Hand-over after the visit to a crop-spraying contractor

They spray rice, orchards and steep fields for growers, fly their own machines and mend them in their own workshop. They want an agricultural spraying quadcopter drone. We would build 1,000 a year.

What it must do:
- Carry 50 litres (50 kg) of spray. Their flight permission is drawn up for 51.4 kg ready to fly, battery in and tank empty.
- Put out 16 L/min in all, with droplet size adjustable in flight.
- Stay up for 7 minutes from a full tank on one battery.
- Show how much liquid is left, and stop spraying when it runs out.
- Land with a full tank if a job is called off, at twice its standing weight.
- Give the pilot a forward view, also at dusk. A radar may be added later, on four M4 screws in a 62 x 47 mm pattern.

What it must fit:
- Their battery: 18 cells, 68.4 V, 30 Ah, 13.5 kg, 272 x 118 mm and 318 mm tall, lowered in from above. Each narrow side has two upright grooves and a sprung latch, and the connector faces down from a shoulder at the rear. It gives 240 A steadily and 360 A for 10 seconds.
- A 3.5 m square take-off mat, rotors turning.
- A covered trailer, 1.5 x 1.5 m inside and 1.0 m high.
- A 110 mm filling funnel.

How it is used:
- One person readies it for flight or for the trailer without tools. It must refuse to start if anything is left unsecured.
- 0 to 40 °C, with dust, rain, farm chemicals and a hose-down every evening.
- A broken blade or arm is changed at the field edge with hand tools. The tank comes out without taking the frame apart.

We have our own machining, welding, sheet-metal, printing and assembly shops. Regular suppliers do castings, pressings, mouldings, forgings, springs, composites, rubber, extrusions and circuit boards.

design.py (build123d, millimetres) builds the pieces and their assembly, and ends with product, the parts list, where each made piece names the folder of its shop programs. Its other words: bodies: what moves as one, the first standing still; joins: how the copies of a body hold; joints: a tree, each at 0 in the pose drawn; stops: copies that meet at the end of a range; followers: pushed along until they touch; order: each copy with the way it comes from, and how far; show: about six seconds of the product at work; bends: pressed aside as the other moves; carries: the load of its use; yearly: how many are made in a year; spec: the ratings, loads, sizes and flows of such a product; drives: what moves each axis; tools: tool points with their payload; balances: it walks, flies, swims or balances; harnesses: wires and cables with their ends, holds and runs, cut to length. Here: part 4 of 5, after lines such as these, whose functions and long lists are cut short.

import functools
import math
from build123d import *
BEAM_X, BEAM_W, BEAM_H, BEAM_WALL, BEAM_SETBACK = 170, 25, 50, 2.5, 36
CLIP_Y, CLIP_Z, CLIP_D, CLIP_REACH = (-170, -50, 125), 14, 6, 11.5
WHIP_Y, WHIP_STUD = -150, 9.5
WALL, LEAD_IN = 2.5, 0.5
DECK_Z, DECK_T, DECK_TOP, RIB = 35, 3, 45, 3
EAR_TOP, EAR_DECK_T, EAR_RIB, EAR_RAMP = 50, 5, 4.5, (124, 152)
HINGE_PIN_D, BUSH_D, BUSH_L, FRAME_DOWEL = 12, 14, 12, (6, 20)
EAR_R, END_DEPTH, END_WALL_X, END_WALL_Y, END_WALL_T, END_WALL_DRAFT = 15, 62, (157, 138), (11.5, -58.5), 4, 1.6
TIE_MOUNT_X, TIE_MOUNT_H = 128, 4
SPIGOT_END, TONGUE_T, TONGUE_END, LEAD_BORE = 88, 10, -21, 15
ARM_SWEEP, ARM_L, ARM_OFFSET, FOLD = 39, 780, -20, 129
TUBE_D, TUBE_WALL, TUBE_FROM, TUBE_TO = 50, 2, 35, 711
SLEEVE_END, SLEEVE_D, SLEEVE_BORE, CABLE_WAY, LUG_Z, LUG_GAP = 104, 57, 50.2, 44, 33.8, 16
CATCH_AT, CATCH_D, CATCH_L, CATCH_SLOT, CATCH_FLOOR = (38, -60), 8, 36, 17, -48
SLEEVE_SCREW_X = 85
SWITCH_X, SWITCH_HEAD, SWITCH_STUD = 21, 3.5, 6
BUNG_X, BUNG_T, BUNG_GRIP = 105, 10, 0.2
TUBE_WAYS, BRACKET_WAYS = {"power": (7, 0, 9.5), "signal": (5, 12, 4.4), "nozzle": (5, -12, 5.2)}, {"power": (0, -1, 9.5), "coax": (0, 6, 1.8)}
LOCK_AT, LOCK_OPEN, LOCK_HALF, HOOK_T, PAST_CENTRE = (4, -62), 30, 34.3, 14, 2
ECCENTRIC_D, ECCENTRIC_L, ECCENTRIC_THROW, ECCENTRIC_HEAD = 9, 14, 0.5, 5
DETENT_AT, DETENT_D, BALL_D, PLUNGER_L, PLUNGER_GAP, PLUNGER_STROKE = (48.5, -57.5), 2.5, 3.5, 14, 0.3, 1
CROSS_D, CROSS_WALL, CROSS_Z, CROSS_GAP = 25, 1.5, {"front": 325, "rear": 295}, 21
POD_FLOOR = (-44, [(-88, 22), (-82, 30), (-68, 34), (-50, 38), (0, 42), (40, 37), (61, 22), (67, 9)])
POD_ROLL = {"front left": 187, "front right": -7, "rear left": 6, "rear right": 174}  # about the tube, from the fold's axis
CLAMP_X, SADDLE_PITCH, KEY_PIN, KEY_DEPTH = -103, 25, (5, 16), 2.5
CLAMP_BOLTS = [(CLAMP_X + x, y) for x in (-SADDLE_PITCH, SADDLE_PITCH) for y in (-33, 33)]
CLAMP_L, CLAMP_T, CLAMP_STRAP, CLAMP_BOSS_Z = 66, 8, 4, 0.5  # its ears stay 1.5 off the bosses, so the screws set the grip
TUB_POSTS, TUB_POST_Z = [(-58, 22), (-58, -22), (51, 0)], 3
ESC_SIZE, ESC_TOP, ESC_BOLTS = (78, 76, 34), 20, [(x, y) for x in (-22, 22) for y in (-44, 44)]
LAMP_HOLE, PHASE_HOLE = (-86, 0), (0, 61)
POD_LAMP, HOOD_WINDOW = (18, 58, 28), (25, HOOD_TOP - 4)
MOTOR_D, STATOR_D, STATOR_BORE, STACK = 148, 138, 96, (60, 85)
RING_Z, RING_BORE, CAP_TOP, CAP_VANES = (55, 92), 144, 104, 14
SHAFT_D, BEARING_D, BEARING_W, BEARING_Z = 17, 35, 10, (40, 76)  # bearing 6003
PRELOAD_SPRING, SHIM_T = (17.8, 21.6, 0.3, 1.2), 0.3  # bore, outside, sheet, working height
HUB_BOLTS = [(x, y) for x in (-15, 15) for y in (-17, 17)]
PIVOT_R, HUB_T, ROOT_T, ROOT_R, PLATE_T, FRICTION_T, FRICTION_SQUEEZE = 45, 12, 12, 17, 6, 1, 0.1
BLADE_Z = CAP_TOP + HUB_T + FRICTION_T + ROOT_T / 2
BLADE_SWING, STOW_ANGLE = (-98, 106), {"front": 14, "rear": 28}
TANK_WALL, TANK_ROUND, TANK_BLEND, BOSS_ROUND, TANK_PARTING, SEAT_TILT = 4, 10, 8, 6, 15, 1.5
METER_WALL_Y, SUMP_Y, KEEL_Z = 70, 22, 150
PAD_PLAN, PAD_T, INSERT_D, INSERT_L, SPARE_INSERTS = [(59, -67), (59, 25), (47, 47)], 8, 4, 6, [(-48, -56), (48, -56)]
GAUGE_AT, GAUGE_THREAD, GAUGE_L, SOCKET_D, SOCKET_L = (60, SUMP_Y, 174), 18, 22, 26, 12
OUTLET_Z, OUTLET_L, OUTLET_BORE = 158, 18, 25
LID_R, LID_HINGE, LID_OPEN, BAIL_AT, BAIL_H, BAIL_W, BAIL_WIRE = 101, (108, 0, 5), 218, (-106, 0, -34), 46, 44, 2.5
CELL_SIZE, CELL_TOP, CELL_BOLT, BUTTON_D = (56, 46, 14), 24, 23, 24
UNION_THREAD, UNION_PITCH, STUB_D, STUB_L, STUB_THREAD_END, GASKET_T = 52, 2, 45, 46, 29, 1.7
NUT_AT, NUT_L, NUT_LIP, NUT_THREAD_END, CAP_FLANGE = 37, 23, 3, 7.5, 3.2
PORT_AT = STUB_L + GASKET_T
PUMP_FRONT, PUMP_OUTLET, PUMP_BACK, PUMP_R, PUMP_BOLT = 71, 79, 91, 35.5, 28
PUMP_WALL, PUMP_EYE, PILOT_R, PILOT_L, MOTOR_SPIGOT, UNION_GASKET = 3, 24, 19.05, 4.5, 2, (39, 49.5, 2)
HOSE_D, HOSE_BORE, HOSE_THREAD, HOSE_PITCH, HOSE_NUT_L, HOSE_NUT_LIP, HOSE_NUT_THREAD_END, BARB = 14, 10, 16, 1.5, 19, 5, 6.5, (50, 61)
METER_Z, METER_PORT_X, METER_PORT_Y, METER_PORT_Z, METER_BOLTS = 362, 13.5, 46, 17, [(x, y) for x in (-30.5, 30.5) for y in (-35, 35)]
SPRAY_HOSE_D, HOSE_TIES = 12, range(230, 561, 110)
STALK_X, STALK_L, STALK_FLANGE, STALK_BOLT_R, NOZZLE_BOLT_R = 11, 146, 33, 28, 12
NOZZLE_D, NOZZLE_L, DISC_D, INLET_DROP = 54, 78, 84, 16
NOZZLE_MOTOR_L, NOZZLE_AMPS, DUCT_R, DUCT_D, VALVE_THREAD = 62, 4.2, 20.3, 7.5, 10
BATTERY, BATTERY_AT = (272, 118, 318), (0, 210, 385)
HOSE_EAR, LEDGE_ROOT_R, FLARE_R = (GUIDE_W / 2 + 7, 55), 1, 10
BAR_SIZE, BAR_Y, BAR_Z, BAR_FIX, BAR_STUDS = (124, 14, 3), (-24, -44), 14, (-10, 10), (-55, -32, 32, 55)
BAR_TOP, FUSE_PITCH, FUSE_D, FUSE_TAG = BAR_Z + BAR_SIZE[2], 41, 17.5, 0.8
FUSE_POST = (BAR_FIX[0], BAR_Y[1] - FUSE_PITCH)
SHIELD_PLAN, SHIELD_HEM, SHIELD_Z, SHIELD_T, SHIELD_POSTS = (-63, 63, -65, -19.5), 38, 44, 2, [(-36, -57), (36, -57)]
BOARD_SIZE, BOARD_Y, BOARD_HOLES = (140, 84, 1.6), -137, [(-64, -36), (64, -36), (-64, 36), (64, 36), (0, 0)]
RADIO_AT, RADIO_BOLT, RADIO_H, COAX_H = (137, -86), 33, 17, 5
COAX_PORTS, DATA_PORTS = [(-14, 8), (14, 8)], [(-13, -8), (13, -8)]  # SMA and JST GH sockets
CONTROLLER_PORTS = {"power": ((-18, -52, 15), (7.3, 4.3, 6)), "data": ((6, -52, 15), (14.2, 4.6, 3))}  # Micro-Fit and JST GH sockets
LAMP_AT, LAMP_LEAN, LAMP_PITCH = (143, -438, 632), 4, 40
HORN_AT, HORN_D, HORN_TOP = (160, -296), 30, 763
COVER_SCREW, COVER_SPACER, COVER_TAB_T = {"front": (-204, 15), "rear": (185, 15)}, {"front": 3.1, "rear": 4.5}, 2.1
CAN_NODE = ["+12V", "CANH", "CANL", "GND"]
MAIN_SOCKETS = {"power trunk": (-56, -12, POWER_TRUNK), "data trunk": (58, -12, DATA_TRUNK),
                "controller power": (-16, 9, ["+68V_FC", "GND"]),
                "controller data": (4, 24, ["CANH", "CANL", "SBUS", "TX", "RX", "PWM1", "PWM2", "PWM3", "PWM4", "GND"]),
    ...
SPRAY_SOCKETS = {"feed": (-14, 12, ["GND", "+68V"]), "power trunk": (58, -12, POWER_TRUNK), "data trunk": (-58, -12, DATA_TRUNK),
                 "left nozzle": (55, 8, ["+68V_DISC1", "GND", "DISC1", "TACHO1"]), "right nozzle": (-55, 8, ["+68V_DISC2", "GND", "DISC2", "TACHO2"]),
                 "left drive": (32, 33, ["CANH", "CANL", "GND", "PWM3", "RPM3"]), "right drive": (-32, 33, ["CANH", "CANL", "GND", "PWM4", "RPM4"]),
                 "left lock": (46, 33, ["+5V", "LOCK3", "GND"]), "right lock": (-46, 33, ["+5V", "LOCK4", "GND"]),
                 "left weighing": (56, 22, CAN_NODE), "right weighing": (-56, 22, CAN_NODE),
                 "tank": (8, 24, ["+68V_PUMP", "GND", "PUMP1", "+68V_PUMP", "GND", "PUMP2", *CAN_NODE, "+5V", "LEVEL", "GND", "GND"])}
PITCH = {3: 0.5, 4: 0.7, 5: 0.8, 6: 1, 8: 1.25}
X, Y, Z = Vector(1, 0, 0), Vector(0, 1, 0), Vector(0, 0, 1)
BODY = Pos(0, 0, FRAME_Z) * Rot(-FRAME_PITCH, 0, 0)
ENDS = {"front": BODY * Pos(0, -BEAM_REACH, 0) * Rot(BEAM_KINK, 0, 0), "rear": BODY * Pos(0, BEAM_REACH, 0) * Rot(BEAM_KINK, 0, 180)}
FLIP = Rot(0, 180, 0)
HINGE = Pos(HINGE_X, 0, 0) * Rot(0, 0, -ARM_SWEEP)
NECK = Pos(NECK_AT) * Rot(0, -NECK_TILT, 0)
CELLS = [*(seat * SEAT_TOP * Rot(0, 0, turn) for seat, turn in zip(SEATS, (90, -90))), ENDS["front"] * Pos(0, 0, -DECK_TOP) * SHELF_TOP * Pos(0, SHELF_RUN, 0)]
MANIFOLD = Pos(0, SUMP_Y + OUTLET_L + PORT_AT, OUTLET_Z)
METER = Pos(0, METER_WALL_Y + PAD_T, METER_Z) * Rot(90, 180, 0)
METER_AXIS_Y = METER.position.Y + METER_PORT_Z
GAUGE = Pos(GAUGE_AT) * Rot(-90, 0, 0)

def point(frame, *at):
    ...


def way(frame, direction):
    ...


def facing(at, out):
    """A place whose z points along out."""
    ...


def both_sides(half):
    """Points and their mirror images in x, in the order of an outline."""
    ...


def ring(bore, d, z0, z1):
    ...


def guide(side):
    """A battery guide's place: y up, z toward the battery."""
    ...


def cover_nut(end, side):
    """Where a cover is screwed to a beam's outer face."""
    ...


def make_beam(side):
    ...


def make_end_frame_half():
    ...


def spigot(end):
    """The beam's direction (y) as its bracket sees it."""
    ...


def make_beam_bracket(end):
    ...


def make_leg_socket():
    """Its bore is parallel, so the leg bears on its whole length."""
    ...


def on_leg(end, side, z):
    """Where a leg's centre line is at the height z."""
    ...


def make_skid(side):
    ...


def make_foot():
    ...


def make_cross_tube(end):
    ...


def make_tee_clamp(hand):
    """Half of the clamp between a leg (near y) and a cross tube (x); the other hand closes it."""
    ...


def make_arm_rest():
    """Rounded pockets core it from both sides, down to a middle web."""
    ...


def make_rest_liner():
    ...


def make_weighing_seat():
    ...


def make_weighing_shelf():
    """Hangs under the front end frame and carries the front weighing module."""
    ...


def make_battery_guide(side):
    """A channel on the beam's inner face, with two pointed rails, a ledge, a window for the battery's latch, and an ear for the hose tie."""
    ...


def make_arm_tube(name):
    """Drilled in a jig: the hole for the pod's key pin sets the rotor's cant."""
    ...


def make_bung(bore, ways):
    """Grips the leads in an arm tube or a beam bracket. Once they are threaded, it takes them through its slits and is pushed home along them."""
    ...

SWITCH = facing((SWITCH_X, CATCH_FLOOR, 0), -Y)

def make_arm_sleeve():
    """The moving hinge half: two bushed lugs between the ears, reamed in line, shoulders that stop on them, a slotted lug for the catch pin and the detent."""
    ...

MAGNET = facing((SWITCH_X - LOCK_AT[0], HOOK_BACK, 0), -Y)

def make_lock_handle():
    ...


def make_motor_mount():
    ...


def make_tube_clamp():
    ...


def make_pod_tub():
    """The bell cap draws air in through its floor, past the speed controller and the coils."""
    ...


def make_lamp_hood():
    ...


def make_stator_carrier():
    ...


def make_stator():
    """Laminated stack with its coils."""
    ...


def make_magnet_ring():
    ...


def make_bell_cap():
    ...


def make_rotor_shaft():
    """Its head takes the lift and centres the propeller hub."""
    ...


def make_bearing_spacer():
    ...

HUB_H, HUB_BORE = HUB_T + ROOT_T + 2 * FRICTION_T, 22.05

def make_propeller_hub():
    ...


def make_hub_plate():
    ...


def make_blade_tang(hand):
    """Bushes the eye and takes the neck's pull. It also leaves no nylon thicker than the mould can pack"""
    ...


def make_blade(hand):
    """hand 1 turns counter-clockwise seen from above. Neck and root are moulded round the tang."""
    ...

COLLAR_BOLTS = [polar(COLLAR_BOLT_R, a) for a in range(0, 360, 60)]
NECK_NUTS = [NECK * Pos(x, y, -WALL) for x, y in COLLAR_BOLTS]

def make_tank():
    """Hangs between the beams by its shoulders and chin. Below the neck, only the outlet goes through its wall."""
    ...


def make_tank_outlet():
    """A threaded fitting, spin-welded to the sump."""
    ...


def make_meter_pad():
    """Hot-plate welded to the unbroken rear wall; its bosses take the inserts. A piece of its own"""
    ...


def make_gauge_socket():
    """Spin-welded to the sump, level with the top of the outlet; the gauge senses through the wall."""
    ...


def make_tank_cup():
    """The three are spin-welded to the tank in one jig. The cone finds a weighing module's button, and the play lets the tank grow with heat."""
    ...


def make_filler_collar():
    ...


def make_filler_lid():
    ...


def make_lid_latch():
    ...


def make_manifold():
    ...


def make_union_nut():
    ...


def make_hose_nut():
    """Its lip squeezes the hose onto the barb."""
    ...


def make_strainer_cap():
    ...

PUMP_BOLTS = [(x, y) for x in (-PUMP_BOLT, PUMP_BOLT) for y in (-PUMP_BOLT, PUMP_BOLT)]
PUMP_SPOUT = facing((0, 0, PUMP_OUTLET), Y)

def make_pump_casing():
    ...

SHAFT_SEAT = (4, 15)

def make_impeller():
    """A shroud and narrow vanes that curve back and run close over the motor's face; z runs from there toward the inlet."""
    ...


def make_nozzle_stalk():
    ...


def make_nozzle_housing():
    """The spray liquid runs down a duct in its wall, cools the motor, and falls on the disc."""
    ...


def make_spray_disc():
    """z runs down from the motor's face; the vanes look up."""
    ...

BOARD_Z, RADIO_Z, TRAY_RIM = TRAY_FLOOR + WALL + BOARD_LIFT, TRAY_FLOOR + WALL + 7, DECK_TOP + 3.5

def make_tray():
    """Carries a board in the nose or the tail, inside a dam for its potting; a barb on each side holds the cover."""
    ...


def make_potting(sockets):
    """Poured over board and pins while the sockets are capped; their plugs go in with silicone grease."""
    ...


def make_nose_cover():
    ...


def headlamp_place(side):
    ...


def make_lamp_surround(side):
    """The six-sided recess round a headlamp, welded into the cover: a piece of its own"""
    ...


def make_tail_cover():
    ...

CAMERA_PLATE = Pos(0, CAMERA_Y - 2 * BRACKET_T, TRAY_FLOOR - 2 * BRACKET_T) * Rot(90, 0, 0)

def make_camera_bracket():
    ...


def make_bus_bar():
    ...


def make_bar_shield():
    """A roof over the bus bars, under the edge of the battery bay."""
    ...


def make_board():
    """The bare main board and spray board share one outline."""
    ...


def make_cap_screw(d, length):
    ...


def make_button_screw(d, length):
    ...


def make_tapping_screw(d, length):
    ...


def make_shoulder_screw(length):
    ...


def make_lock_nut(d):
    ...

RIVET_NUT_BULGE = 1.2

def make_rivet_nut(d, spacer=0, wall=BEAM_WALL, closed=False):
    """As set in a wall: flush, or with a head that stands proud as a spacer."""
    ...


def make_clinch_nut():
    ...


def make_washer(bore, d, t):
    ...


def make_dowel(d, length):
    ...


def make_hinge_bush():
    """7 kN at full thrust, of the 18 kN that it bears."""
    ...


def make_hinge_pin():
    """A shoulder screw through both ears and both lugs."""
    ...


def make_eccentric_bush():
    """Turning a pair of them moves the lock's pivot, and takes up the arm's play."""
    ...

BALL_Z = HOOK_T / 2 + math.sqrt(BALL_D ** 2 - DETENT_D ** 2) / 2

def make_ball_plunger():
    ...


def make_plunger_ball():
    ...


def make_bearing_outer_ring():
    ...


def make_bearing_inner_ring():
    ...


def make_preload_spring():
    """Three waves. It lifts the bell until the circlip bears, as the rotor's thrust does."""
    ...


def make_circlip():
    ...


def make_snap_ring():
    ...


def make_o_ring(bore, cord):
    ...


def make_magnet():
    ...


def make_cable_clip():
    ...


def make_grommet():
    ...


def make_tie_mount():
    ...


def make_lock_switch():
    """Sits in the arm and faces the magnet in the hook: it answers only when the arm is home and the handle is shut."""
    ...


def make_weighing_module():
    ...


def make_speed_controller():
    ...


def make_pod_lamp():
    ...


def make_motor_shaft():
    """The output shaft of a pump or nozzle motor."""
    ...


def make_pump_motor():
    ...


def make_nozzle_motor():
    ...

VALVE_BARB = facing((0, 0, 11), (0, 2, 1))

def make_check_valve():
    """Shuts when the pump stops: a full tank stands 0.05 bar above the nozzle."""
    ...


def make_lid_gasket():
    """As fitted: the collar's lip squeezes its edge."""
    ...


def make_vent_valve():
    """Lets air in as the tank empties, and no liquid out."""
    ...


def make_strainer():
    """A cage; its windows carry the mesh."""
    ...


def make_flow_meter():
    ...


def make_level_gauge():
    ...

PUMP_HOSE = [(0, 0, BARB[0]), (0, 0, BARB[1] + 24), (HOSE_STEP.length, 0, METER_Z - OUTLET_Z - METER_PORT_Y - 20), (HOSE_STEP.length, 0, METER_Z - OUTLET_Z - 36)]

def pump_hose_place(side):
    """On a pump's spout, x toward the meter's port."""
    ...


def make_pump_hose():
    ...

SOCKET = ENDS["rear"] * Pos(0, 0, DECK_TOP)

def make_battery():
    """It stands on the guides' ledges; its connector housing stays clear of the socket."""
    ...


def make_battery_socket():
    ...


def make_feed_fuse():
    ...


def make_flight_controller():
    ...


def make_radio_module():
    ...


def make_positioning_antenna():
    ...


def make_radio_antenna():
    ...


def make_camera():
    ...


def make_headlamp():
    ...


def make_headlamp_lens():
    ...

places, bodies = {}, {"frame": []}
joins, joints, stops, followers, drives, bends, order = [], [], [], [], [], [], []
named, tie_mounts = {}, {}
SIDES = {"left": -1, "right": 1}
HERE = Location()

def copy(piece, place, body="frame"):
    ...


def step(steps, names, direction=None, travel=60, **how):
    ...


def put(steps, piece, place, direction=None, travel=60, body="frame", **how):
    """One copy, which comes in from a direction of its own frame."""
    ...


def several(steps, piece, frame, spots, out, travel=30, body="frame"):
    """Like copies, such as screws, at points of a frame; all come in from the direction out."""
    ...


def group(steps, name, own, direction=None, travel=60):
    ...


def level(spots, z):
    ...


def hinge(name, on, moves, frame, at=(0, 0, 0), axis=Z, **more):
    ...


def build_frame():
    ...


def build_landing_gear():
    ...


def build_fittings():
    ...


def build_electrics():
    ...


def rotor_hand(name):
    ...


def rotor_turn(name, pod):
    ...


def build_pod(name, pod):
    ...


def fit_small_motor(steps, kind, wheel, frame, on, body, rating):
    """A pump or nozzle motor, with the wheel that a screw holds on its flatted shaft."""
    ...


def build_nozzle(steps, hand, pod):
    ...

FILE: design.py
def build_arm(end, hand):
    name, side = f"{end} {hand}", SIDES[hand]
    steps, tub, arm = [], [], f"{name} arm"
    root = named[name, "root"] = ENDS[end] * (HERE if (side > 0) == (end == "front") else FLIP) * HINGE
    outward, up = way(root, X), Z * math.copysign(1, way(root, Z).Z)
    pod = named[name, "pod"] = root * Pos(ARM_L, ARM_OFFSET, 0) * Rot(POD_ROLL[name], 0, 0)
    sleeve = named[name, "sleeve"] = put(steps, "Arm sleeve", root, body=arm)
    pin = put(steps, "Catch pin", root * Pos(*CATCH_AT, -CATCH_L / 2), Z, body=arm)
    for out in (Z, -Z):
        joins.append([put(steps, "Hinge bush", root * facing(out * LUG_Z, out), Z, 25, arm), sleeve, "press"])  # sold oversize, drawn as fitted
    named[name, "switch"] = put(steps, "Lock switch", root * SWITCH, Z, 30, arm)
    tube = named[name, "tube"] = put(steps, f"{name.capitalize()} arm tube", root * Pos(0, ARM_OFFSET, 0), X, 90, arm)
    for s in (1, -1):
        several(steps, "Button screw M5x8", root, [(SLEEVE_SCREW_X, ARM_OFFSET, 31 * s)], Z * s, body=arm)
    group(steps, f"{name} pod", build_pod(name, pod), way(pod, Z))
    clamp = named[name, "clamp"] = put(steps, "Tube clamp", pod * Pos(CLAMP_X, 0, 0), -Z, body=arm)
    several(steps, "Cap screw M5x25", pod, level(CLAMP_BOLTS, -CLAMP_T - 1), -Z, 45, arm)
    bung = named[name, "bung"] = put(steps, "Tube bung", root * Pos(BUNG_X, ARM_OFFSET, 0) * Plane.YZ.location, -Z, BUNG_X - EAR_R + BUNG_T / 2, arm)
    put(tub, "Pod tub", pod, None if end == "rear" else -Z, 90, arm)
    if end == "rear":
        build_nozzle(tub, hand, pod)
        group(steps, f"{hand} nozzle", tub, way(pod, -Z), 90)
    else:
        steps.extend(tub)
    several(steps, "Cap screw M4x12", pod, level(TUB_POSTS, TUB_POST_Z - 3), -Z, 70, arm)
    group(order, arm, steps, outward)
    several(order, "Hinge pin", root, [up * -EAR_TOP], up, 125)
    several(order, "Washer M10", root, [up * -EAR_TOP], -up)
    several(order, "Lock nut M10", root, [up * -(EAR_TOP + 2)], -up)
    joins.extend([[pin, sleeve, "press"], [tube, sleeve, "glue"], [bung, tube, "press"], [clamp, tube, "clamp"], [named[name, "mount"], tube, "clamp"]])

    steps, lock, pivot = [], f"{name} lock", root * Pos(*LOCK_AT, 0)
    handle = put(steps, "Lock handle", pivot, body=lock)
    joins.append([put(steps, "Lock magnet", pivot * MAGNET * Pos(0, 0, 0.2), -Z, 10, lock), handle, "glue"])
    group(order, lock, steps, way(root, X - Y))
    order[-1]["turn"] = {"at": pivot.position, "axis": way(root, -Z), "angle": LOCK_OPEN - 2}
    washers = [put(order, "Wave washer M6", pivot * Pos(0, 0, z), X, 25) for z in (LOCK_HALF, -LOCK_HALF - 0.5)]
    for turn in (HERE, FLIP):
        put(order, "Eccentric bush", pivot * turn * Pos(0, 0, EAR_TOP), Z, 20)
    several(order, "Cap screw M6x120", pivot, [up * (EAR_TOP + ECCENTRIC_HEAD)], up, 125)
    several(order, "Lock nut M6", pivot, [up * -(EAR_TOP + ECCENTRIC_HEAD)], -up)
    hinge(lock, "frame", lock, pivot, axis=-Z, range=[0, LOCK_OPEN], holds_by=[washers[0], handle])

    # A sprung ball in the sleeve drops into the shut hook
    detent, nose = f"{name} detent", HOOK_T / 2 + PLUNGER_GAP
    ball, flush = copy("Plunger ball", root * Pos(*DETENT_AT, BALL_Z), detent), nose + BALL_D / 2 - BALL_Z
    step(order, [copy("Ball plunger", root * Pos(*DETENT_AT, nose), arm), ball], way(root, Z), 40)
    joints.append({"name": detent, "type": "slide", "on": arm, "moves": detent, "at": point(root, *DETENT_AT, BALL_Z), "axis": way(root, Z),
                   "range": [flush - PLUNGER_STROKE, flush]})
    followers.append({"joint": detent, "between": [ball, handle], "toward": -1})

    # Before an arm folds, its blades are laid together and turned clear of the body.
    # One side folds at a time, its rear arm first, which keeps the mass centre over the feet
    spin, away = rotor_hand(name), STOW_ANGLE[end] * up.Z
    stowed = {lock: LOCK_OPEN, f"{name} blade 1": 90, f"{name} blade 2": -90, f"{name} rotor": round(spin * (90 + away - rotor_turn(name, pod))) % 360}
    hinge(f"{name} fold", "frame", arm, root, range=[0, FOLD], after=stowed, holds_by="hand")  # between its lock and its rest the arm swings freely
    stops.extend([{"joint": f"{name} fold", "at": 0, "between": [sleeve, named[end, "upper"]]},
                  {"joint": f"{name} fold", "at": FOLD, "between": [tube, named[end, side, "liner"]]},
                  {"joint": lock, "at": 0, "between": [handle, pin]}, {"joint": lock, "at": LOCK_OPEN, "between": [handle, named[end, "upper"]]}])
    bends.append([named[end, side, "liner"], tube])
    named[name, "stowed"] = stowed


def fit_bracket_bungs():
    """The leads have been drawn through the open beams, lugs and all; the bungs close round them and go in from the forks' open side."""
    for end, frame in ENDS.items():
        for s in (1, -1):
            bore = frame * Pos(s * BEAM_X, 0, 0) * spigot(end) * Pos(0, 19, 0) * Rot(-90, 0, 0)
            named[end, s, "bung"] = put(order, "Bracket bung", bore, -Z, 30), bore
            joins.append([named[end, s, "bung"][0], named[end, s, "bracket"], "press"])


def build_propeller(name):
    steps, rotor, pod = [], f"{name} rotor", named[name, "pod"]
    frame, pivots = pod * Rot(0, 0, rotor_turn(name, pod)) * Pos(0, 0, CAP_TOP), [(PIVOT_R, 0), (-PIVOT_R, 0)]
    hub = put(steps, "Propeller hub", frame, body=rotor)
    washers = several(steps, "Friction washer", frame, level(pivots, HUB_T), Z, body=rotor)
    for k, washer in enumerate(washers):
        body, root = f"{name} blade {k + 1}", frame * Rot(0, 0, 180 * k) * Pos(PIVOT_R, 0, BLADE_Z - CAP_TOP)
        shot, sense = [], "CCW" if rotor_hand(name) > 0 else "CW"
        tang = put(shot, f"Blade tang {sense}", root, body=body)
        blade = put(shot, f"Blade {sense}", root, Z, 30, body)
        group(steps, body, shot, way(root, Z), 30)
        joins.append([blade, tang, "overmould"])
        swing = sorted(rotor_hand(name) * a for a in BLADE_SWING)
        hinge(body, rotor, body, root, range=swing, holds_by=[washer, blade])
        stops.extend({"joint": body, "at": a, "between": [blade, hub]} for a in swing)
    several(steps, "Friction washer", frame, level(pivots, HUB_H - FRICTION_T), Z, body=rotor)
    put(steps, "Hub plate", frame * Pos(0, 0, HUB_H), Z, 30, rotor)
    several(steps, "Blade bolt", frame, level(pivots, HUB_T), Z, 40, rotor)
    group(order, f"{name} propeller", steps, way(pod, Z))
    several(order, "Cap screw M5x40", frame, level(HUB_BOLTS, HUB_H + PLATE_T), Z, 45, rotor)


def build_pump(hand, frame):
    steps, drive, face = [], [], frame * Pos(0, 0, PUMP_BACK) * Rot(180, 0, 0)
    named[hand, "casing"] = put(steps, "Pump casing", frame)
    drive.extend(fit_small_motor(drive, "Pump", "Impeller", face, "frame", f"{hand} pump", {"rated": 0.05, "peak": 0.12, "speed": 6000 * 6}))
    put(drive, "Pump O-ring", face * Pos(0, 0, -0.8), Z, 30)
    group(steps, f"{hand} pump drive", drive, way(frame, Z), 40)
    several(steps, "Tapping screw 3.5x13", frame, level(PUMP_BOLTS, PUMP_BACK + 4), Z, 60)
    return steps


def build_tank():
    steps, lid, cross = [], [], []
    tank = put(steps, "Tank", HERE)
    for k, cell in enumerate(CELLS, 1):
        cup = put(steps, "Tank cup", cell * Pos(0, 0, CELL_TOP), -Z, 20)
        joins.extend([[cup, tank, "weld"], [cup, f"Weighing module-{k}", "rests"]])
    for fitting, place in (("Tank outlet", facing((0, SUMP_Y, OUTLET_Z), Y)), ("Gauge socket", GAUGE), ("Meter pad", METER)):
        joins.append([put(steps, fitting, place, Z, 20), tank, "weld"])
    # The inserts' 4.6 knurl is melted into the holes; they are drawn without it
    joins.extend([insert, "Meter pad-1", "press"] for insert in several(steps, "Pad insert", METER, level(METER_BOLTS + SPARE_INSERTS, 0), Z, 20))
    joins.extend([put(steps, "Neck nut", nut, Z, 20), tank, "crimp"] for nut in NECK_NUTS)
    put(steps, "Flow meter", METER, Z)
    put(steps, "Level gauge", GAUGE, Z)
    several(steps, "Button screw M3x8", METER, level(METER_BOLTS, 3), Z, 40)

    put(steps, "Lid gasket", NECK * Pos(0, 0, -WALL), Z, 20)
    collar = put(steps, "Filler collar", NECK, Z, 50)
    several(steps, "Button screw M3x12", NECK, level(COLLAR_BOLTS, 0), Z)
    cover = put(lid, "Filler lid", NECK, body="lid")
    joins.append([put(lid, "Vent valve", NECK * Pos(0, 0, 19.5), -Z, 25, "lid"), cover, "press"])
    group(steps, "lid", lid, way(NECK, Z), 30)
    pin = put(steps, "Lid pin", NECK * facing(Vector(LID_HINGE) - Y * 25, Y), -Z, 55)
    latch = put(steps, "Lid latch", NECK * Pos(BAIL_AT), -X, 30, "latch")
    joins.append([pin, collar, "press"])
    hinge("latch", "frame", "latch", NECK, BAIL_AT, -Y, range=[0, 164], holds_by=[latch, cover])
    hinge("lid", "frame", "lid", NECK, LID_HINGE, Y, range=[0, LID_OPEN], after={"latch": 60}, holds_by="hand")
    bends.append([latch, cover])
    stops.append({"joint": "lid", "at": LID_OPEN, "between": [cover, tank]})

    put(cross, "Manifold", MANIFOLD)
    for out in (X, -X, -Y):
        branch = MANIFOLD * facing((0, 0, 0), out)
        for piece, z in (("Union nut", NUT_AT), ("Snap ring", NUT_AT + 4.25), ("Union gasket", STUB_L - 0.15)):
            put(cross, piece, branch * Pos(0, 0, z), Z, 30)
    pumps = {hand: MANIFOLD * Location(Plane((0, 0, 0), x_dir=Y * side, z_dir=X * side)) for hand, side in SIDES.items()}
    for hand, frame in pumps.items():
        group(cross, f"{hand} pump", build_pump(hand, frame), way(frame, Z), 30)
    group(steps, "manifold", cross, Y, 40)
    branch = MANIFOLD * facing((0, 0, 0), Y)
    for piece, z in (("Strainer", 0), ("Union gasket", STUB_L - 0.15), ("Strainer cap", PORT_AT)):
        put(steps, piece, branch * Pos(0, 0, z), Z, 110)
    put(steps, "Union nut", branch * Pos(0, 0, PORT_AT + CAP_FLANGE + NUT_LIP) * FLIP, -Z, 30)
    for hand, frame in pumps.items():
        nut = put(steps, "Hose nut", frame * PUMP_SPOUT * Pos(0, 0, BARB[0] + 8.5) * FLIP, -Z, 30)
        hose = named[hand, "hose"] = put(steps, "Pump hose", pump_hose_place(SIDES[hand]), in_place="threaded")
        # At the meter a compression nut grips the hose
        joins.extend([[nut, hose, "clamp"], [hose, named[hand, "casing"], "press"], [hose, "Flow meter-1", "press"]])
    group(order, "tank", steps, Z, 560)


def build_covers():
    steps = []
    cover = put(steps, "Nose cover", HERE)
    for hand, side in SIDES.items():
        joins.append([put(steps, f"{hand.title()} lamp surround", HERE, -Y, 80), cover, "weld"])
        place, spots = headlamp_place(side), [(0, -LAMP_PITCH / 2), (0, LAMP_PITCH / 2)]
        step(steps, [copy("Headlamp", place), *(copy("Headlamp lens", place * Pos(at)) for at in level(spots, 7))], -Y, 70)
        several(steps, "Button screw M3x8", place, level(spots, -WALL), -Z)
        joins.append([put(steps, "Positioning antenna", Pos(side * HORN_AT[0], HORN_AT[1], HORN_TOP - WALL), -Z, 120), cover, "glue"])
    group(order, "nose", steps, Z, 200)
    put(order, "Bar shield", SOCKET, Vector(0, -0.15, 1))
    several(order, "Button screw M4x10", SOCKET, level(SHIELD_POSTS, SHIELD_Z + SHIELD_T), Z)
    put(order, "Tail cover", HERE, Z, 130)
    for end, hand in ARMS:
        put(order, "Button screw M4x16", cover_nut(end, SIDES[hand]) * Pos(0, 0, COVER_SPACER[end] + COVER_TAB_T), Z, 25)
    put(order, "Battery", Pos(BATTERY_AT), Z, 420)
    joins.extend([[cover, "Tray-1", "snap"], ["Tail cover-1", "Tray-2", "snap"], ["Battery-1", "Left battery guide-1", "snap"],
                  ["Battery-1", "Right battery guide-1", "snap"]])


ARMS = [(end, hand) for end in ENDS for hand in SIDES]
build_frame()
build_landing_gear()
build_fittings()
build_electrics()
for corner in ARMS:
    build_arm(*corner)
fit_bracket_bungs()
build_tank()
for corner in ARMS:
    build_propeller(" ".join(corner))
build_covers()


# ---------------------------------------------------------------- wiring and hoses
#
# Rails
#   +68V           battery through its own switch and fuse, socket, two bus bars; 165 A in a loaded hover, 240 A without end, 360 A for 10 s.
#                  The flight controller holds the four drives to that sum, 1.7 times the loaded weight in thrust; a single rotor gets 560 N for a moment.
#                  In flight the battery warns and stays on. The spray board's feed leaves the plus bar through a 16 A fuse, 9.8 A
#   +68V_DISC1, 2  spray board, 6.3 A fuses, 4.2 A each        +68V_PUMP  spray board, 2 A fuse, 0.9 A
#   +68V_NOSE      spray board, 3 A fuse, 0.3 A, by the power trunk to the main board, where each step-down has a 1 A fuse
#   +68V_FLIGHT    spray board, 2 A fuse, 0.1 A, by its own pair of the trunk; two diodes give the flight controller this rail or +68V_NOSE
#   +12V           one step-down on each board, 1 A          +12V_LAMP  main board, 1 A        +5V, +3V3  regulators on each board, 0.1 A
# Drives and sensors
#   rotor motors     speed controller in each pod: phase leads, power pair to the bus bars, drive cable (CAN, spare PWM, speed) to the nearer board
#   pumps, discs     drivers in their motors: tank harness and nozzle cables to the spray board, speed set by PWM
#   lock switches    inputs of the nearer board; an arm that isn't caught blocks arming
#   weighing modules, flow meter, positioning module: CAN        level gauge: input of the spray board, which stops the pumps when the sump is empty
#   headlamps        switched by the main board                   pod lamps: fed by the speed controllers
#   stopping         the handset's motor cut, and the battery's button, which opens the +68V rail; there are no brakes or encoders

# Free lengths between the ends and holds of each harness, in turn
FREE_LENGTHS = {
    "phases": [56], "pod lamp": [96], "lock switch": [175, 195],
    "front drive": [650, 250, 218], "rear drive": [650, 247, 210], "front power": [660, 215, 558, 219], "rear power": [660, 332],
    "nozzle": [899, 254, 247], "spray hose": [220, 515, 111, 111, 111, 395],
    "power trunk": [360, 121, 177, 370], "data trunk": [375, 121, 177, 380], "weighing": [100, 275], "front weighing": [340],
    "feed": [120, 46], "controller power": [80], "controller data": [75], "positioning": [105], "receiver": [105], "camera": [360], "headlamp": [150],
    "left positioning antenna": [335], "right positioning antenna": [195], "left radio antenna": [133, 193], "right radio antenna": [133, 408],
    "tank": [418, 145, 245, 245, 130, 120, 95, 120]}
BOARDS = {"front": ("Main board-1", MAIN_SOCKETS), "rear": ("Spray board-1", SPRAY_SOCKETS)}
PAST_RIVET_NUTS = [(BEAM_X + x, y, z) for x, y, z in ((3.5, -170, 1), (-3.5, -100, -7), (-3, -50, -11), (-3.5, 50, -7), (-3.5, 97, -8), (0, 125, -8), (3, 185, 0))]
CORE_COLOURS = ["white", "blue", "yellow", "green", "orange", "violet", "grey", "brown", "pink"]
FEED_AMPS = 2 * NOZZLE_AMPS + 1.4
WIRED, LAST_OPEN = "@rear right lock", "@rear right propeller"
harnesses = []


def lead(on, frame, at, out, by="lead", row=None, **more):
    return {"on": on, "by": by, "at": point(frame, at), "out": way(frame, out).normalized(), **({"row": way(frame, row)} if row else {}), **more}


def plug(end, socket):
    board, sockets = BOARDS[end]
    return {"board": board, "ref": f"J{list(sockets).index(socket) + 1}", "keyed": "by the lead's length and a colour band"}


def nets_of(end, socket):
    return [net for net in BOARDS[end][1][socket][2] if net]


def over_socket(end, socket, z, toward=(0, 0)):
    x, y, _ = BOARDS[end][1][socket]
    return point(ENDS[end], x + toward[0], y + BOARD_Y + toward[1], z)


def trail(frame, s, *spots):
    """Points of a frame, on its side s."""
    return [point(frame, s * x, y, z) for x, y, z in spots]


def hold(frame, at, along, **how):
    return {**how, "at": point(frame, at), "along": way(frame, along).normalized()}


def tied(key, d, along, beside=0):
    """A hold on a tie mount; beside: the cable that lies next to it in the same tie."""
    mount, place = tie_mounts[key]
    return hold(place, (0, (beside + d) / 2 if beside else 0, TIE_MOUNT_H + (0 if beside else d / 2)), along, tie=mount)


def colours(nets):
    spare = iter(CORE_COLOURS)
    return ["red" if net[0] == "+" else "black" if net == "GND" else next(spare) for net in nets]


def cable(kind, d, nets, amps, ends=("a", "b"), first_pin=1):
    cores = [[net, str(k + 1), str(k + first_pin), colour, amps if colour in ("red", "black") else 0.02] for k, (net, colour) in enumerate(zip(nets, colours(nets)))]
    return {"kind": kind, "d": d, "from": ends[0], "to": ends[1], **({"cores": cores} if cores else {})}


def wires(size, nets, amps):
    return [[net, f"a.{k}", f"b.{k}", f"{size} {colour}", amps] for k, (net, colour) in enumerate(zip(nets, colours(nets)), 1)]


def harness(name, after, ends, holds, *runs, covers=(), **contents):
    """Each run lists ends, holds and points, and may have a cover."""
    alike = name.replace("left ", "").replace("right ", "")
    lengths, laid = iter(FREE_LENGTHS.get(name) or FREE_LENGTHS.get(alike) or FREE_LENGTHS[alike.split(" ", 1)[1]]), []
    for *stations, last in runs:
        laid.append({"via": [*(item for station in stations for item in ([station, next(lengths)] if isinstance(station, str) else [station])), last]})
    for run, cover in zip(laid, covers):
        run.update({"cover": cover} if cover else {})
    harnesses.append({"name": name, "after": after, "ends": ends, "holds": holds, "runs": laid, **contents})


def link(name, after, a, via, b, **contents):
    """A harness without branches, by way of points and holds."""
    holds = {f"hold {k}": item for k, item in enumerate(via) if isinstance(item, dict)}
    harness(name, after, {"a": a, "b": b}, holds, ["a", *(f"hold {k}" if isinstance(item, dict) else item for k, item in enumerate(via)), "b"], **contents)


def bar_rings(x, out):
    """A ring terminal under the screw at x of each bus bar."""
    pins = {str(k): point(SOCKET, x, y, BAR_Z + BAR_SIZE[2]) for k, y in enumerate(BAR_Y, 1)}
    return lead(named["stud", x, BAR_Y[0]], SOCKET, (x, sum(BAR_Y) / 2, BAR_Z + BAR_SIZE[2]), out, "ring M5", Z, pins=pins)


def through_arm(name, kind):
    """From the pod along the tube, through the bung and nearly to the hinge line."""
    (y, z, _), root = TUBE_WAYS[kind], named[name, "root"]
    return [point(root, TUBE_TO - 40, ARM_OFFSET + y, z), hold(root, (BUNG_X, ARM_OFFSET + y, z), -X, by=named[name, "bung"], after=named[name, "bung"]),
            point(root, 15, ARM_OFFSET + y, 0.8 * z)]


def through_bracket(end, s, kind, along):
    """A hold in a beam bracket's bung; along +y is into the beam."""
    bung, place = named[end, s, "bung"]
    return hold(place, (*BRACKET_WAYS[kind][:2], 0), Z * along.Y, by=bung, after=bung)


def wire_arm(end, hand):
    name, frame, s = f"{end} {hand}", ENDS[end], SIDES[hand] * (1 if end == "front" else -1)
    pod, controller, (l, w, _) = named[name, "pod"], named[name, "controller"], ESC_SIZE
    link(f"{name} phases", controller, lead(named[name, "stator"], pod, (*PHASE_HOLE, STACK[0] - 5), -Z, row=X), [point(pod, *PHASE_HOLE, 36)],
         lead(controller, pod, (0, w / 2, 12), Y, "solder", X), wires=wires("AWG8 silicone", ["U", "V", "W"], 60))
    link(f"{name} pod lamp", named[name, "lamp"], lead(named[name, "lamp"], pod, (POD_LAMP[0] - 139.5, 0, 50), X, row=Y), [point(pod, *LAMP_HOLE, 38), point(pod, -72, 0, 30)],
         lead(controller, pod, (-l / 2, 0, ESC_TOP - 2), -X, "solder", Y), wires=wires("AWG26 silicone", ["+12V", "GND"], 0.1))
    link(f"{name} drive", named[name, "clamp"], lead(controller, pod, (-l / 2, 0, 11), -X),
         [*through_arm(name, "signal"), *trail(frame, s, (195, -24, 10 * s)), tied((end, "upper" if s > 0 else "lower", 1), 4.4, -X),
          *trail(frame, s, (84, -32, 28), (74, -44, 54), (62, -72, 64)), over_socket(end, f"{hand} drive", 65, (8 * s, 10))],
         {**plug(end, f"{hand} drive"), "after": WIRED}, cables=[cable("5x0.14 robot cable, CAN pair twisted", 4.4, nets_of(end, f"{hand} drive"), 0.05)])
    if end == "rear":
        rest_of_way, rings = trail(frame, s, (185, -16, 0), (145, -18, 6), (124, -24, 36), (100, -32, 68)), bar_rings(BAR_STUDS[3] * s, (s, 0, 0.15))
    else:
        rest_of_way = [*trail(frame, s, (195, -16, 0)), through_bracket("front", s, "power", Y), *trail(BODY, s, *PAST_RIVET_NUTS),
                       through_bracket("rear", -s, "power", -Y),
                       *trail(ENDS["rear"], -s, (150, -6, 0), (124, -6, 22), (114, -8, 55), (96, -20, 76), (66, -33, 75))]
        rings = bar_rings(BAR_STUDS[2] * -s, (-s, 0, 0.4))
    link(f"{name} power", named[name, "clamp"], lead(controller, pod, (-l / 2, 0, 0), -X, row=Y), [*through_arm(name, "power"), *rest_of_way],
         {**rings, "after": WIRED}, wires=wires("AWG10 silicone", nets_of("rear", "feed"), 41), covers=["sleeve"])
    link(f"{name} lock switch", WIRED, lead(named[name, "switch"], named[name, "root"] * SWITCH, (0, 0, -SWITCH_STUD), -Z),
         [point(named[name, "root"], 8, -29, 0), *trail(frame, s, (190, -29, 0)), tied((end, "upper" if s > 0 else "lower", 1), 2.4, -X, 4.4),
          *trail(frame, s, (104, -34, 26), (108, -40, 56), (90, -80, 66)), over_socket(end, f"{hand} lock", 56, (6 * s, 5))],
         {**plug(end, f"{hand} lock"), "fitted_in_place": True}, cables=[cable("3x0.08 robot cable", 2.4, nets_of(end, f"{hand} lock"), 0.02)])


def wire_nozzle(hand):
    name, frame, side = f"rear {hand}", ENDS["rear"], SIDES[hand]
    pod, root, s, floor = named[name, "pod"], named[name, "root"], -side, POD_FLOOR[0]
    link(f"{hand} nozzle", named[name, "clamp"], lead(named[f"{hand} disc", "motor"], pod, (STALK_X, 0, floor - STALK_L - NOZZLE_L + NOZZLE_MOTOR_L), Z),
         [*trail(pod, 1, (STALK_X, 0, floor), (-8, 0, -23), (-70, 0, -13)), *through_arm(name, "nozzle"), *trail(frame, s, (195, -24, -10 * s)),
          tied(("rear", "lower" if s > 0 else "upper", -1), 5.2, X),
          *trail(frame, s, (92, -32, 6), (88, -22, 36), (99, -48, 62), (92, -85, 74)), over_socket("rear", f"{hand} nozzle", 70, (3 * s, 10))],
         {**plug("rear", f"{hand} nozzle"), "after": WIRED}, cables=[cable("4x0.5 robot cable", 5.2, nets_of("rear", f"{hand} nozzle"), NOZZLE_AMPS)])
    behind = ARM_OFFSET - (TUBE_D + SPRAY_HOSE_D) / 2
    # The ear clip on the valve's barb isn't drawn
    link(f"{hand} spray hose", "@tank", lead("Flow meter-1", HERE, (side * METER_PORT_X, METER_AXIS_Y, METER_Z + METER_PORT_Y), Z, "fitting"),
         [*trail(HERE, side, (55, 96, 450), (125, 99, 446)),
          hold(guide(side), (side * HOSE_EAR[0], HOSE_EAR[1], -SPRAY_HOSE_D / 2), X * -side, tie=f"{hand.title()} battery guide-1"),
          *trail(HERE, side, (165, 275, 420), (225, 400, 425)), *(hold(root, (x, behind, 0), X, tie=named[name, "tube"]) for x in HOSE_TIES),
          *trail(pod, 1, (-140, side * 58, -5), (-30, side * 85, -25), (45, side * 75, -90))],
         lead(named[hand, "valve"], named[hand, "inlet"] * VALVE_BARB, (0, 0, 22), Z, "fitting"), cables=[cable("black silicone hose 12x8", SPRAY_HOSE_D, [], 0)])


def wire_frame():
    nose, tail = ENDS.values()
    inner = BEAM_X - BEAM_W / 2 - CLIP_D / 2 - 1.2
    for (hand, side), trunk, kind, amps, cell in zip(SIDES.items(), ("power trunk", "data trunk"), ("4x0.5 cable", "5x0.14 cable, CAN pair twisted"),
                                                     (0.4, 0.05), CELLS):
        clips = [hold(BODY, (side * inner, y, CLIP_Z), Y, by=named[side, y]) for y in CLIP_Y]
        link(trunk, WIRED, plug("front", trunk), [over_socket("front", trunk, 68, (10 * side, 14)),
                                                  *trail(nose, side, (105, -60, 70), (146, 10, 54), (inner - 8, 52, 14), (inner - 7, 84, -8)), *clips,
                                                  *trail(tail, -side, (inner, 20, 50), (135, -50, 62)), over_socket("rear", trunk, 68, (-12 * side, 14))],
             plug("rear", trunk), cables=[cable(kind, CLIP_D, nets_of("front", trunk), amps)])
        link(f"{hand} weighing", WIRED, lead(f"Weighing module-{CELLS.index(cell) + 1}", cell, (-side * CELL_SIZE[0] / 2, -15, 6), X * -side),
             [*trail(HERE, side, (147, 150, 556)), tied(hand, 3.8, X * -side),
              *trail(tail, -side, (144, 20, 50), (125, -55, 58)), over_socket("rear", f"{hand} weighing", 56, (-8 * side, 5))],
             plug("rear", f"{hand} weighing"), cables=[cable("4x0.14 cable, CAN pair twisted", 3.8, CAN_NODE, 0.04)])
    link("front weighing", WIRED, lead("Weighing module-3", CELLS[2], (CELL_SIZE[0] / 2, -15, 6), X),
         [*trail(nose, 1, (70, 15, -54), (68, -45, -53), (58, -72, -48), (40, -79, 0), (36, -82, 40)), over_socket("front", "weighing", 60, (3, 14))],
         plug("front", "weighing"), cables=[cable("4x0.14 cable, CAN pair twisted", 3.8, CAN_NODE, 0.04)])
    rings = {end: lead(named[("stud", *at)], SOCKET, (*at, z), out, "ring M5", Z)
             for end, at, z, out in (("minus", (BAR_FIX[1], BAR_Y[0]), BAR_TOP, (0, -1, 0.7)), ("plus", FUSE_POST, BAR_TOP + FUSE_TAG, (-0.3, -1, 0.3)))}
    harness("feed", WIRED, {**rings, "b": plug("rear", "feed")}, {}, ["minus", *trail(SOCKET, 1, (10, -50, 28), (6, -95, 28)), "b"], ["plus", "b"],
            wires=[["GND", "minus.1", "b.1", "AWG16 silicone black", FEED_AMPS], ["+68V", "plus.1", "b.2", "AWG16 silicone red", FEED_AMPS]])


def wire_nose():
    nose = ENDS["front"]
    positioning, receiver = (nose * Pos(x, y, RADIO_Z + RADIO_H) for x, y in both_sides([RADIO_AT]))
    for port, by, size, amps, cover in (("power", "Micro-Fit 2x1", "AWG22 silicone", 0.1, "sleeve"), ("data", "JST GH 10", "AWG28 silicone", 0.02, "twisted")):
        socket = f"controller {port}"
        link(socket, WIRED, lead("Flight controller-1", nose * Pos(0, 0, DECK_TOP), CONTROLLER_PORTS[port][0], -Y, by, X), [], plug("front", socket),
             wires=wires(size, nets_of("front", socket), amps), covers=[cover])
    for socket, module, frame, at in (("positioning", "Positioning module-1", positioning, DATA_PORTS[0]), ("receiver", "Receiver-1", receiver, DATA_PORTS[1])):
        nets = nets_of("front", socket)
        link(socket, WIRED, lead(module, frame, at, Z, f"JST GH {len(nets)}", X), trail(nose, -math.copysign(1, at[0]), (90, -112, 62)), plug("front", socket),
             wires=wires("AWG26 silicone", nets, 0.4), covers=["twisted"])
    link("camera", WIRED, lead("Camera-1", nose * CAMERA_PLATE, (25, -84, -16), X),
         trail(nose, 1, (62, -150, -40), (30, -100, -8), (-25, -79, 17), (-70, -80, 58), (-125, -98, 70)),
         lead("Receiver-1", receiver, DATA_PORTS[0], Z, "JST GH 4", X),
         cables=[cable("4x0.14 cable, video pair twisted", 3.4, ["+12V", "VIDEO_P", "VIDEO_N", "GND"], 0.17)])
    for k, ((hand, side), port) in enumerate(zip(SIDES.items(), COAX_PORTS), 1):
        link(f"{hand} headlamp", LAST_OPEN, lead(f"Headlamp-{k}", headlamp_place(side), (0, 0, 0), -Z, row=X), trail(nose, side, (128, -122, 50), (85, -135, 62)),
             plug("front", f"{hand} lamp"), wires=wires("AWG26 silicone", nets_of("front", f"{hand} lamp"), 0.33))
        across_nose = trail(nose, 1, (-110, -15, 84), (0, -25, 84), (95, -60, 84))
        link(f"{hand} positioning antenna", LAST_OPEN, lead(f"Positioning antenna-{k}", HERE, (side * HORN_AT[0], HORN_AT[1], HORN_TOP - WALL - 42), -Z),
             across_nose if side < 0 else trail(nose, 1, (140, 0, 66), (100, -20, 70), (125, -55, 82)),
             lead("Positioning module-1", positioning, (*port, COAX_H), Z, "SMA", keyed="by a colour band"), cables=[cable("coax RG178", 1.8, [], 0)])
        link(f"{hand} radio antenna", WIRED, lead(named[hand, "whip"], BODY, (side * BEAM_X, WHIP_Y, WHIP_STUD - BEAM_H / 2), Z - Y),
             [*trail(BODY, side, (BEAM_X, WHIP_Y - 18, -10)), through_bracket("front", side, "coax", -Y), *trail(nose, side, (160, 0, -8), (140, -2, 20), (125, -10, 60)),
              *(trail(nose, 1, (60, -5, 80), (-70, -20, 80)) if side > 0 else [])],
             lead("Receiver-1", receiver, (*port, COAX_H), Z, "SMA", keyed="by a colour band", fitted_in_place=True), cables=[cable("coax RG178", 1.8, [], 0)])


def wire_tank():
    """The tank is filled and rinsed in place. It lifts out for service once this plug, its releasable tie and the two upper nuts of the meter are undone."""
    nets, cross, (_, low, high, _) = nets_of("rear", "tank"), on_leg("rear", 1, CROSS_Z["rear"]), map(Vector, PUMP_HOSE)
    ends = {"b": plug("rear", "tank"), "meter": lead("Flow meter-1", METER, (0, 30, 5), Y), "gauge": lead("Level gauge-1", HERE, Vector(GAUGE_AT) + (0, GAUGE_L - 4, 9.5), Z),
            **{hand: lead(named[f"{hand} pump", "motor"], MANIFOLD, (side * (PUMP_BACK + 25), -8, 30), (0, -0.26, 1)) for hand, side in SIDES.items()}}
    holds = {"tie": hold(HERE, (0, cross.Y, cross.Z + CROSS_D / 2 + 6), X, tie=named["rear", "cross tube"]), "fork": hold(HERE, (40, 165, 310), -Y),
             **{f"{hand} tie": hold(pump_hose_place(side), (low + high) / 2 - Y * side * (HOSE_D / 2 + 2.2), low - high, tie=named[hand, "hose"])
                for hand, side in SIDES.items()}}
    harness("tank", "@tank", ends, holds, ["b", *trail(ENDS["rear"], 1, (18, -100, 78), (30, -79, 18)), *trail(HERE, 1, (-55, 340, 400)), "tie",
                                           *trail(HERE, 1, (50, 230, 312)), "fork"],
            ["fork", *trail(HERE, 1, (55, 116, 350), (45, 116, 420), (12, 92, 432)), "meter"], ["fork", *trail(HERE, 1, (72, 90, 295), (98, 78, 230), (80, 56, 208)), "gauge"],
            *(["fork", f"{hand} tie", hand] for hand in SIDES), covers=["braid"],
            cables=[cable("3x0.25 cable", 4.4, nets[:3], 0.45, ("left", "b")), cable("3x0.25 cable", 4.4, nets[3:6], 0.45, ("right", "b"), 4),
                    cable("4x0.14 cable, CAN pair twisted", 3.8, nets[6:10], 0.08, ("meter", "b"), 7), cable("3x0.14 cable", 3, nets[10:13], 0.02, ("gauge", "b"), 11)])


for corner in ARMS:
    wire_arm(*corner)
for flank in SIDES:
    wire_nozzle(flank)
wire_frame()
wire_nose()
wire_tank()


def made(name, material, finish, **more):
    return {name: {"folder": name.lower().replace(" ", "_"), "material": material, "finish": finish, **more}}


def unit(name, material, finish, grams, **more):
    return {"bought": name, "material": material, "finish": finish, "grams": grams, **more}


def standard(name):
    return {"bought": name, "finish": "stainless steel"}


def thread(male, d, pitch, start, end):
    return {"male": male, "d": d, "pitch": pitch, "from": start, "to": end}


def female(d, spots, z0, z1):
    return [thread(False, d, PITCH[d], (*at, z0), (*at, z1)) for at in spots]


def rivet_nut(d, head, wall=BEAM_WALL):
    return unit(f"blind rivet nut M{d}, {head}", "stainless steel 304", "stainless steel", 0.4 * d, set=True,
                threads=female(d, [(0, 0)], -wall - RIVET_NUT_BULGE, -wall - d - 2 - ("closed" in head)))


def placed(piece, shape):
    return [place * shape for place in places[piece]]


ANODISED = "#1b1c1e"
MOTOR = "frameless outer-rotor brushless motor 138 x 25, 45 KV, 68 V, 3 kW, 10.9 kW peak"
PUMP_MOTOR = "sealed brushless pump motor 68 V 30 W with driver and FKM shaft seal"

NOZZLE_MOTOR = "sealed liquid-cooled brushless nozzle motor 30 x 62, 68 V 500 W, 0.25 N m, with driver"
PLUNGER = "ball spring plunger M6 x 14, 19 to 28 N, with locking patch"
HEADLAMP = "twin LED headlamp 12 V 4 W, IP67, with lead"
SHOULDER_THREAD = thread(True, 8, PITCH[8], (0, 0, -2.8), (0, 0, -13))
SHAFT_THREAD = female(3, [(0, 0)], SHAFT_SEAT[1], SHAFT_SEAT[1] - 8)


def every(joint, value):
    return {f"{end} {hand} {joint}": value for end, hand in ARMS}


def spraying(turns):
    return {f"{hand} {joint}": 360 * turns for hand in SIDES for joint in ("pump", "disc")}


if __name__ == "__main__":
    assembly = Compound(children=[
        *placed("Left beam", make_beam(-1)),  # Left beam
        *placed("Right beam", make_beam(1)),  # Right beam
        *placed("End frame half", make_end_frame_half()),  # End frame half
        *placed("Front beam bracket", make_beam_bracket("front")),  # Front beam bracket
        *placed("Rear beam bracket", make_beam_bracket("rear")),  # Rear beam bracket
        *placed("Leg socket", make_leg_socket()),  # Leg socket
        *placed("Left skid", make_skid(-1)),  # Left skid
        *placed("Right skid", make_skid(1)),  # Right skid
        *placed("Foot", make_foot()),  # Foot
        *placed("Front cross tube", make_cross_tube("front")),  # Front cross tube
        *placed("Rear cross tube", make_cross_tube("rear")),  # Rear cross tube
        *placed("Tee clamp A", make_tee_clamp(1)),  # Tee clamp A
        *placed("Tee clamp B", make_tee_clamp(-1)),  # Tee clamp B
        *placed("Arm rest", make_arm_rest()),  # Arm rest
        *placed("Rest liner", make_rest_liner()),  # Rest liner
        *placed("Weighing seat", make_weighing_seat()),  # Weighing seat
        *placed("Weighing shelf", make_weighing_shelf()),  # Weighing shelf
        *placed("Left battery guide", make_battery_guide(-1)),  # Left battery guide
        *placed("Right battery guide", make_battery_guide(1)),  # Right battery guide
        *placed("Tube bung", make_bung(TUBE_D - 2 * TUBE_WALL, TUBE_WAYS)),  # Tube bung
        *placed("Bracket bung", make_bung(LEAD_BORE, BRACKET_WAYS)),  # Bracket bung
        *placed("Arm sleeve", make_arm_sleeve()),  # Arm sleeve
        *placed("Lock handle", make_lock_handle()),  # Lock handle
        *placed("Motor mount", make_motor_mount()),  # Motor mount
        *placed("Tube clamp", make_tube_clamp()),  # Tube clamp
        *placed("Pod tub", make_pod_tub()),  # Pod tub
        *placed("Lamp hood", make_lamp_hood()),  # Lamp hood
        *placed("Stator carrier", make_stator_carrier()),  # Stator carrier
        *placed("Bell cap", make_bell_cap()),  # Bell cap
        *placed("Rotor shaft", make_rotor_shaft()),  # Rotor shaft
        *placed("Bearing spacer", make_bearing_spacer()),  # Bearing spacer
        *placed("Propeller hub", make_propeller_hub()),  # Propeller hub
        *placed("Hub plate", make_hub_plate()),  # Hub plate
        *placed("Blade CCW", make_blade(1)),  # Blade CCW
        *placed("Blade CW", make_blade(-1)),  # Blade CW
        *placed("Tank", make_tank()),  # Tank
        *placed("Tank outlet", make_tank_outlet()),  # Tank outlet
        *placed("Tank cup", make_tank_cup()),  # Tank cup
        *placed("Meter pad", make_meter_pad()),  # Meter pad
        *placed("Gauge socket", make_gauge_socket()),  # Gauge socket
        *placed("Filler collar", make_filler_collar()),  # Filler collar
        *placed("Filler lid", make_filler_lid()),  # Filler lid
        *placed("Lid latch", make_lid_latch()),  # Lid latch
        *placed("Manifold", make_manifold()),  # Manifold
        *placed("Union nut", make_union_nut()),  # Union nut
        *placed("Hose nut", make_hose_nut()),  # Hose nut
        *placed("Strainer cap", make_strainer_cap()),  # Strainer cap
        *placed("Pump casing", make_pump_casing()),  # Pump casing
        *placed("Impeller", make_impeller()),  # Impeller
        *placed("Nozzle stalk", make_nozzle_stalk()),  # Nozzle stalk
        *placed("Nozzle housing", make_nozzle_housing()),  # Nozzle housing
        *placed("Spray disc", make_spray_disc()),  # Spray disc
        *placed("Tray", make_tray()),  # Tray
        *placed("Nose cover", make_nose_cover()),  # Nose cover
        *placed("Left lamp surround", make_lamp_surround(-1)),  # Left lamp surround
        *placed("Right lamp surround", make_lamp_surround(1)),  # Right lamp surround
        *placed("Tail cover", make_tail_cover()),  # Tail cover
        *placed("Camera bracket", make_camera_bracket()),  # Camera bracket
        *placed("Bus bar", make_bus_bar()),  # Bus bar
        *placed("Bar shield", make_bar_shield()),  # Bar shield
        *placed("Main board", make_board()),  # Main board
        *placed("Spray board", make_board()),  # Spray board
        *placed("Front left arm tube", make_arm_tube("front left")),  # Front left arm tube
        *placed("Front right arm tube", make_arm_tube("front right")),  # Front right arm tube
        *placed("Rear left arm tube", make_arm_tube("rear left")),  # Rear left arm tube
        *placed("Rear right arm tube", make_arm_tube("rear right")),  # Rear right arm tube
        *placed("Stator", make_stator()),  # Stator
        *placed("Magnet ring", make_magnet_ring()),  # Magnet ring
        *placed("Bearing outer ring", make_bearing_outer_ring()),  # Bearing outer ring
        *placed("Bearing inner ring", make_bearing_inner_ring()),  # Bearing inner ring
        *placed("Shaft circlip", make_circlip()),  # Shaft circlip
        *placed("Speed controller", make_speed_controller()),  # Speed controller
        *placed("Pod lamp", make_pod_lamp()),  # Pod lamp
        *placed("Friction washer", ring(10.2, 30, -FRICTION_SQUEEZE / 2, FRICTION_T + FRICTION_SQUEEZE / 2)),  # Friction washer
        *placed("Blade tang CCW", make_blade_tang(1)),  # Blade tang CCW
        *placed("Blade tang CW", make_blade_tang(-1)),  # Blade tang CW
        *placed("Blade bolt", make_shoulder_screw(20)),  # Blade bolt
        *placed("Hinge pin", make_hinge_pin()),  # Hinge pin
        *placed("Frame dowel", make_dowel(*FRAME_DOWEL)),  # Frame dowel
        *placed("Key pin", make_dowel(*KEY_PIN)),  # Key pin
        *placed("Preload spring", make_preload_spring()),  # Preload spring
        *placed("Shim ring", make_washer(SHAFT_D + 0.1, 24, SHIM_T)),  # Shim ring
        *placed("Hinge bush", make_hinge_bush()),  # Hinge bush
        *placed("Catch pin", make_dowel(CATCH_D, CATCH_L)),  # Catch pin
        *placed("Lid pin", make_dowel(4, 50)),  # Lid pin
        *placed("Lock magnet", make_magnet()),  # Lock magnet
        *placed("Lock switch", make_lock_switch()),  # Lock switch
        *placed("Weighing module", make_weighing_module()),  # Weighing module
        *placed("Cable clip", make_cable_clip()),  # Cable clip
        *placed("Grommet", make_grommet()),  # Grommet
        *placed("Tie mount", make_tie_mount()),  # Tie mount
        *placed("Battery", make_battery()),  # Battery
        *placed("Battery socket", make_battery_socket()),  # Battery socket
        *placed("Feed fuse", make_feed_fuse()),  # Feed fuse
        *placed("Main board potting", make_potting(MAIN_SOCKETS)),  # Main board potting
        *placed("Spray board potting", make_potting(SPRAY_SOCKETS)),  # Spray board potting
        *placed("Flight controller", make_flight_controller()),  # Flight controller
        *placed("Positioning module", make_radio_module()),  # Positioning module
        *placed("Receiver", make_radio_module()),  # Receiver
        *placed("Positioning antenna", make_positioning_antenna()),  # Positioning antenna
        *placed("Radio antenna", make_radio_antenna()),  # Radio antenna
        *placed("Camera", make_camera()),  # Camera
        *placed("Headlamp", make_headlamp()),  # Headlamp
        *placed("Headlamp lens", make_headlamp_lens()),  # Headlamp lens
        *placed("Lid gasket", make_lid_gasket()),  # Lid gasket
        *placed("Union gasket", make_washer(*UNION_GASKET)),  # Union gasket
        *placed("Snap ring", make_snap_ring()),  # Snap ring
        *placed("Strainer", make_strainer()),  # Strainer
        *placed("Pump motor", make_pump_motor()),  # Pump motor
        *placed("Pump motor shaft", make_motor_shaft()),  # Pump motor shaft
        *placed("Pump O-ring", make_o_ring(65.5, 2)),  # Pump O-ring
        *placed("Nozzle motor", make_nozzle_motor()),  # Nozzle motor
        *placed("Nozzle motor shaft", make_motor_shaft()),  # Nozzle motor shaft
        *placed("Check valve", make_check_valve()),  # Check valve
        *placed("Pump hose", make_pump_hose()),  # Pump hose
        *placed("Flow meter", make_flow_meter()),  # Flow meter
        *placed("Level gauge", make_level_gauge()),  # Level gauge
        *placed("Pad insert", ring(3, INSERT_D, -INSERT_L, 0)),  # Pad insert
        *placed("Neck nut", make_rivet_nut(3, wall=TANK_WALL, closed=True)),  # Neck nut
        *placed("Vent valve", make_vent_valve()),  # Vent valve
        *placed("Eccentric bush", make_eccentric_bush()),  # Eccentric bush
        *placed("Ball plunger", make_ball_plunger()),  # Ball plunger
        *placed("Plunger ball", make_plunger_ball()),  # Plunger ball
        *placed("Rivet nut M4", make_rivet_nut(4)),  # Rivet nut M4
        *placed("Rivet nut M5", make_rivet_nut(5)),  # Rivet nut M5
        *placed("Front cover nut", make_rivet_nut(4, COVER_SPACER["front"])),  # Front cover nut
        *placed("Rear cover nut", make_rivet_nut(4, COVER_SPACER["rear"])),  # Rear cover nut
        *placed("Clinch nut M5", make_clinch_nut()),  # Clinch nut M5
        *placed("Washer M3", make_washer(3.2, 7, 0.5)),  # Washer M3
        *placed("Washer M10", make_washer(10.5, 20, 2)),  # Washer M10
        *placed("Wave washer M6", make_washer(6.4, 12, 0.5)),  # Wave washer M6
        *placed("Cap screw M4x10", make_cap_screw(4, 10)),  # Cap screw M4x10
        *placed("Cap screw M4x12", make_cap_screw(4, 12)),  # Cap screw M4x12
        *placed("Cap screw M4x16", make_cap_screw(4, 16)),  # Cap screw M4x16
        *placed("Cap screw M4x50", make_cap_screw(4, 50)),  # Cap screw M4x50
        *placed("Cap screw M5x12", make_cap_screw(5, 12)),  # Cap screw M5x12
        *placed("Cap screw M5x16", make_cap_screw(5, 16)),  # Cap screw M5x16
        *placed("Cap screw M5x25", make_cap_screw(5, 25)),  # Cap screw M5x25
        *placed("Cap screw M5x40", make_cap_screw(5, 40)),  # Cap screw M5x40
        *placed("Cap screw M5x50", make_cap_screw(5, 50)),  # Cap screw M5x50
        *placed("Cap screw M6x120", make_cap_screw(6, 120)),  # Cap screw M6x120
        *placed("Button screw M3x6", make_button_screw(3, 6)),  # Button screw M3x6
        *placed("Button screw M3x8", make_button_screw(3, 8)),  # Button screw M3x8
        *placed("Button screw M3x12", make_button_screw(3, 12)),  # Button screw M3x12
        *placed("Button screw M4x16", make_button_screw(4, 16)),  # Button screw M4x16
        *placed("Button screw M4x10", make_button_screw(4, 10)),  # Button screw M4x10
        *placed("Button screw M4x12", make_button_screw(4, 12)),  # Button screw M4x12
        *placed("Button screw M4x20", make_button_screw(4, 20)),  # Button screw M4x20
        *placed("Button screw M4x40", make_button_screw(4, 40)),  # Button screw M4x40
        *placed("Button screw M5x8", make_button_screw(5, 8)),  # Button screw M5x8
        *placed("Button screw M5x12", make_button_screw(5, 12)),  # Button screw M5x12
        *placed("Button screw M5x45", make_button_screw(5, 45)),  # Button screw M5x45
        *placed("Tapping screw 2.9x9.5", make_tapping_screw(2.9, 9.5)),  # Tapping screw 2.9x9.5
        *placed("Tapping screw 3.5x13", make_tapping_screw(3.5, 13)),  # Tapping screw 3.5x13
        *placed("Lock nut M4", make_lock_nut(4)),  # Lock nut M4
        *placed("Lock nut M5", make_lock_nut(5)),  # Lock nut M5
        *placed("Lock nut M6", make_lock_nut(6)),  # Lock nut M6
        *placed("Lock nut M10", make_lock_nut(10)),  # Lock nut M10
    ])

product = {
    "name": "Agricultural spraying quadcopter, 50 L",
    "yearly": 1000,
    "pieces": {
        **made("Left beam", "aluminium 6061-T6", ANODISED),
        **made("Right beam", "aluminium 6061-T6", ANODISED),
        **made("End frame half", "aluminium A380", "black paint"),
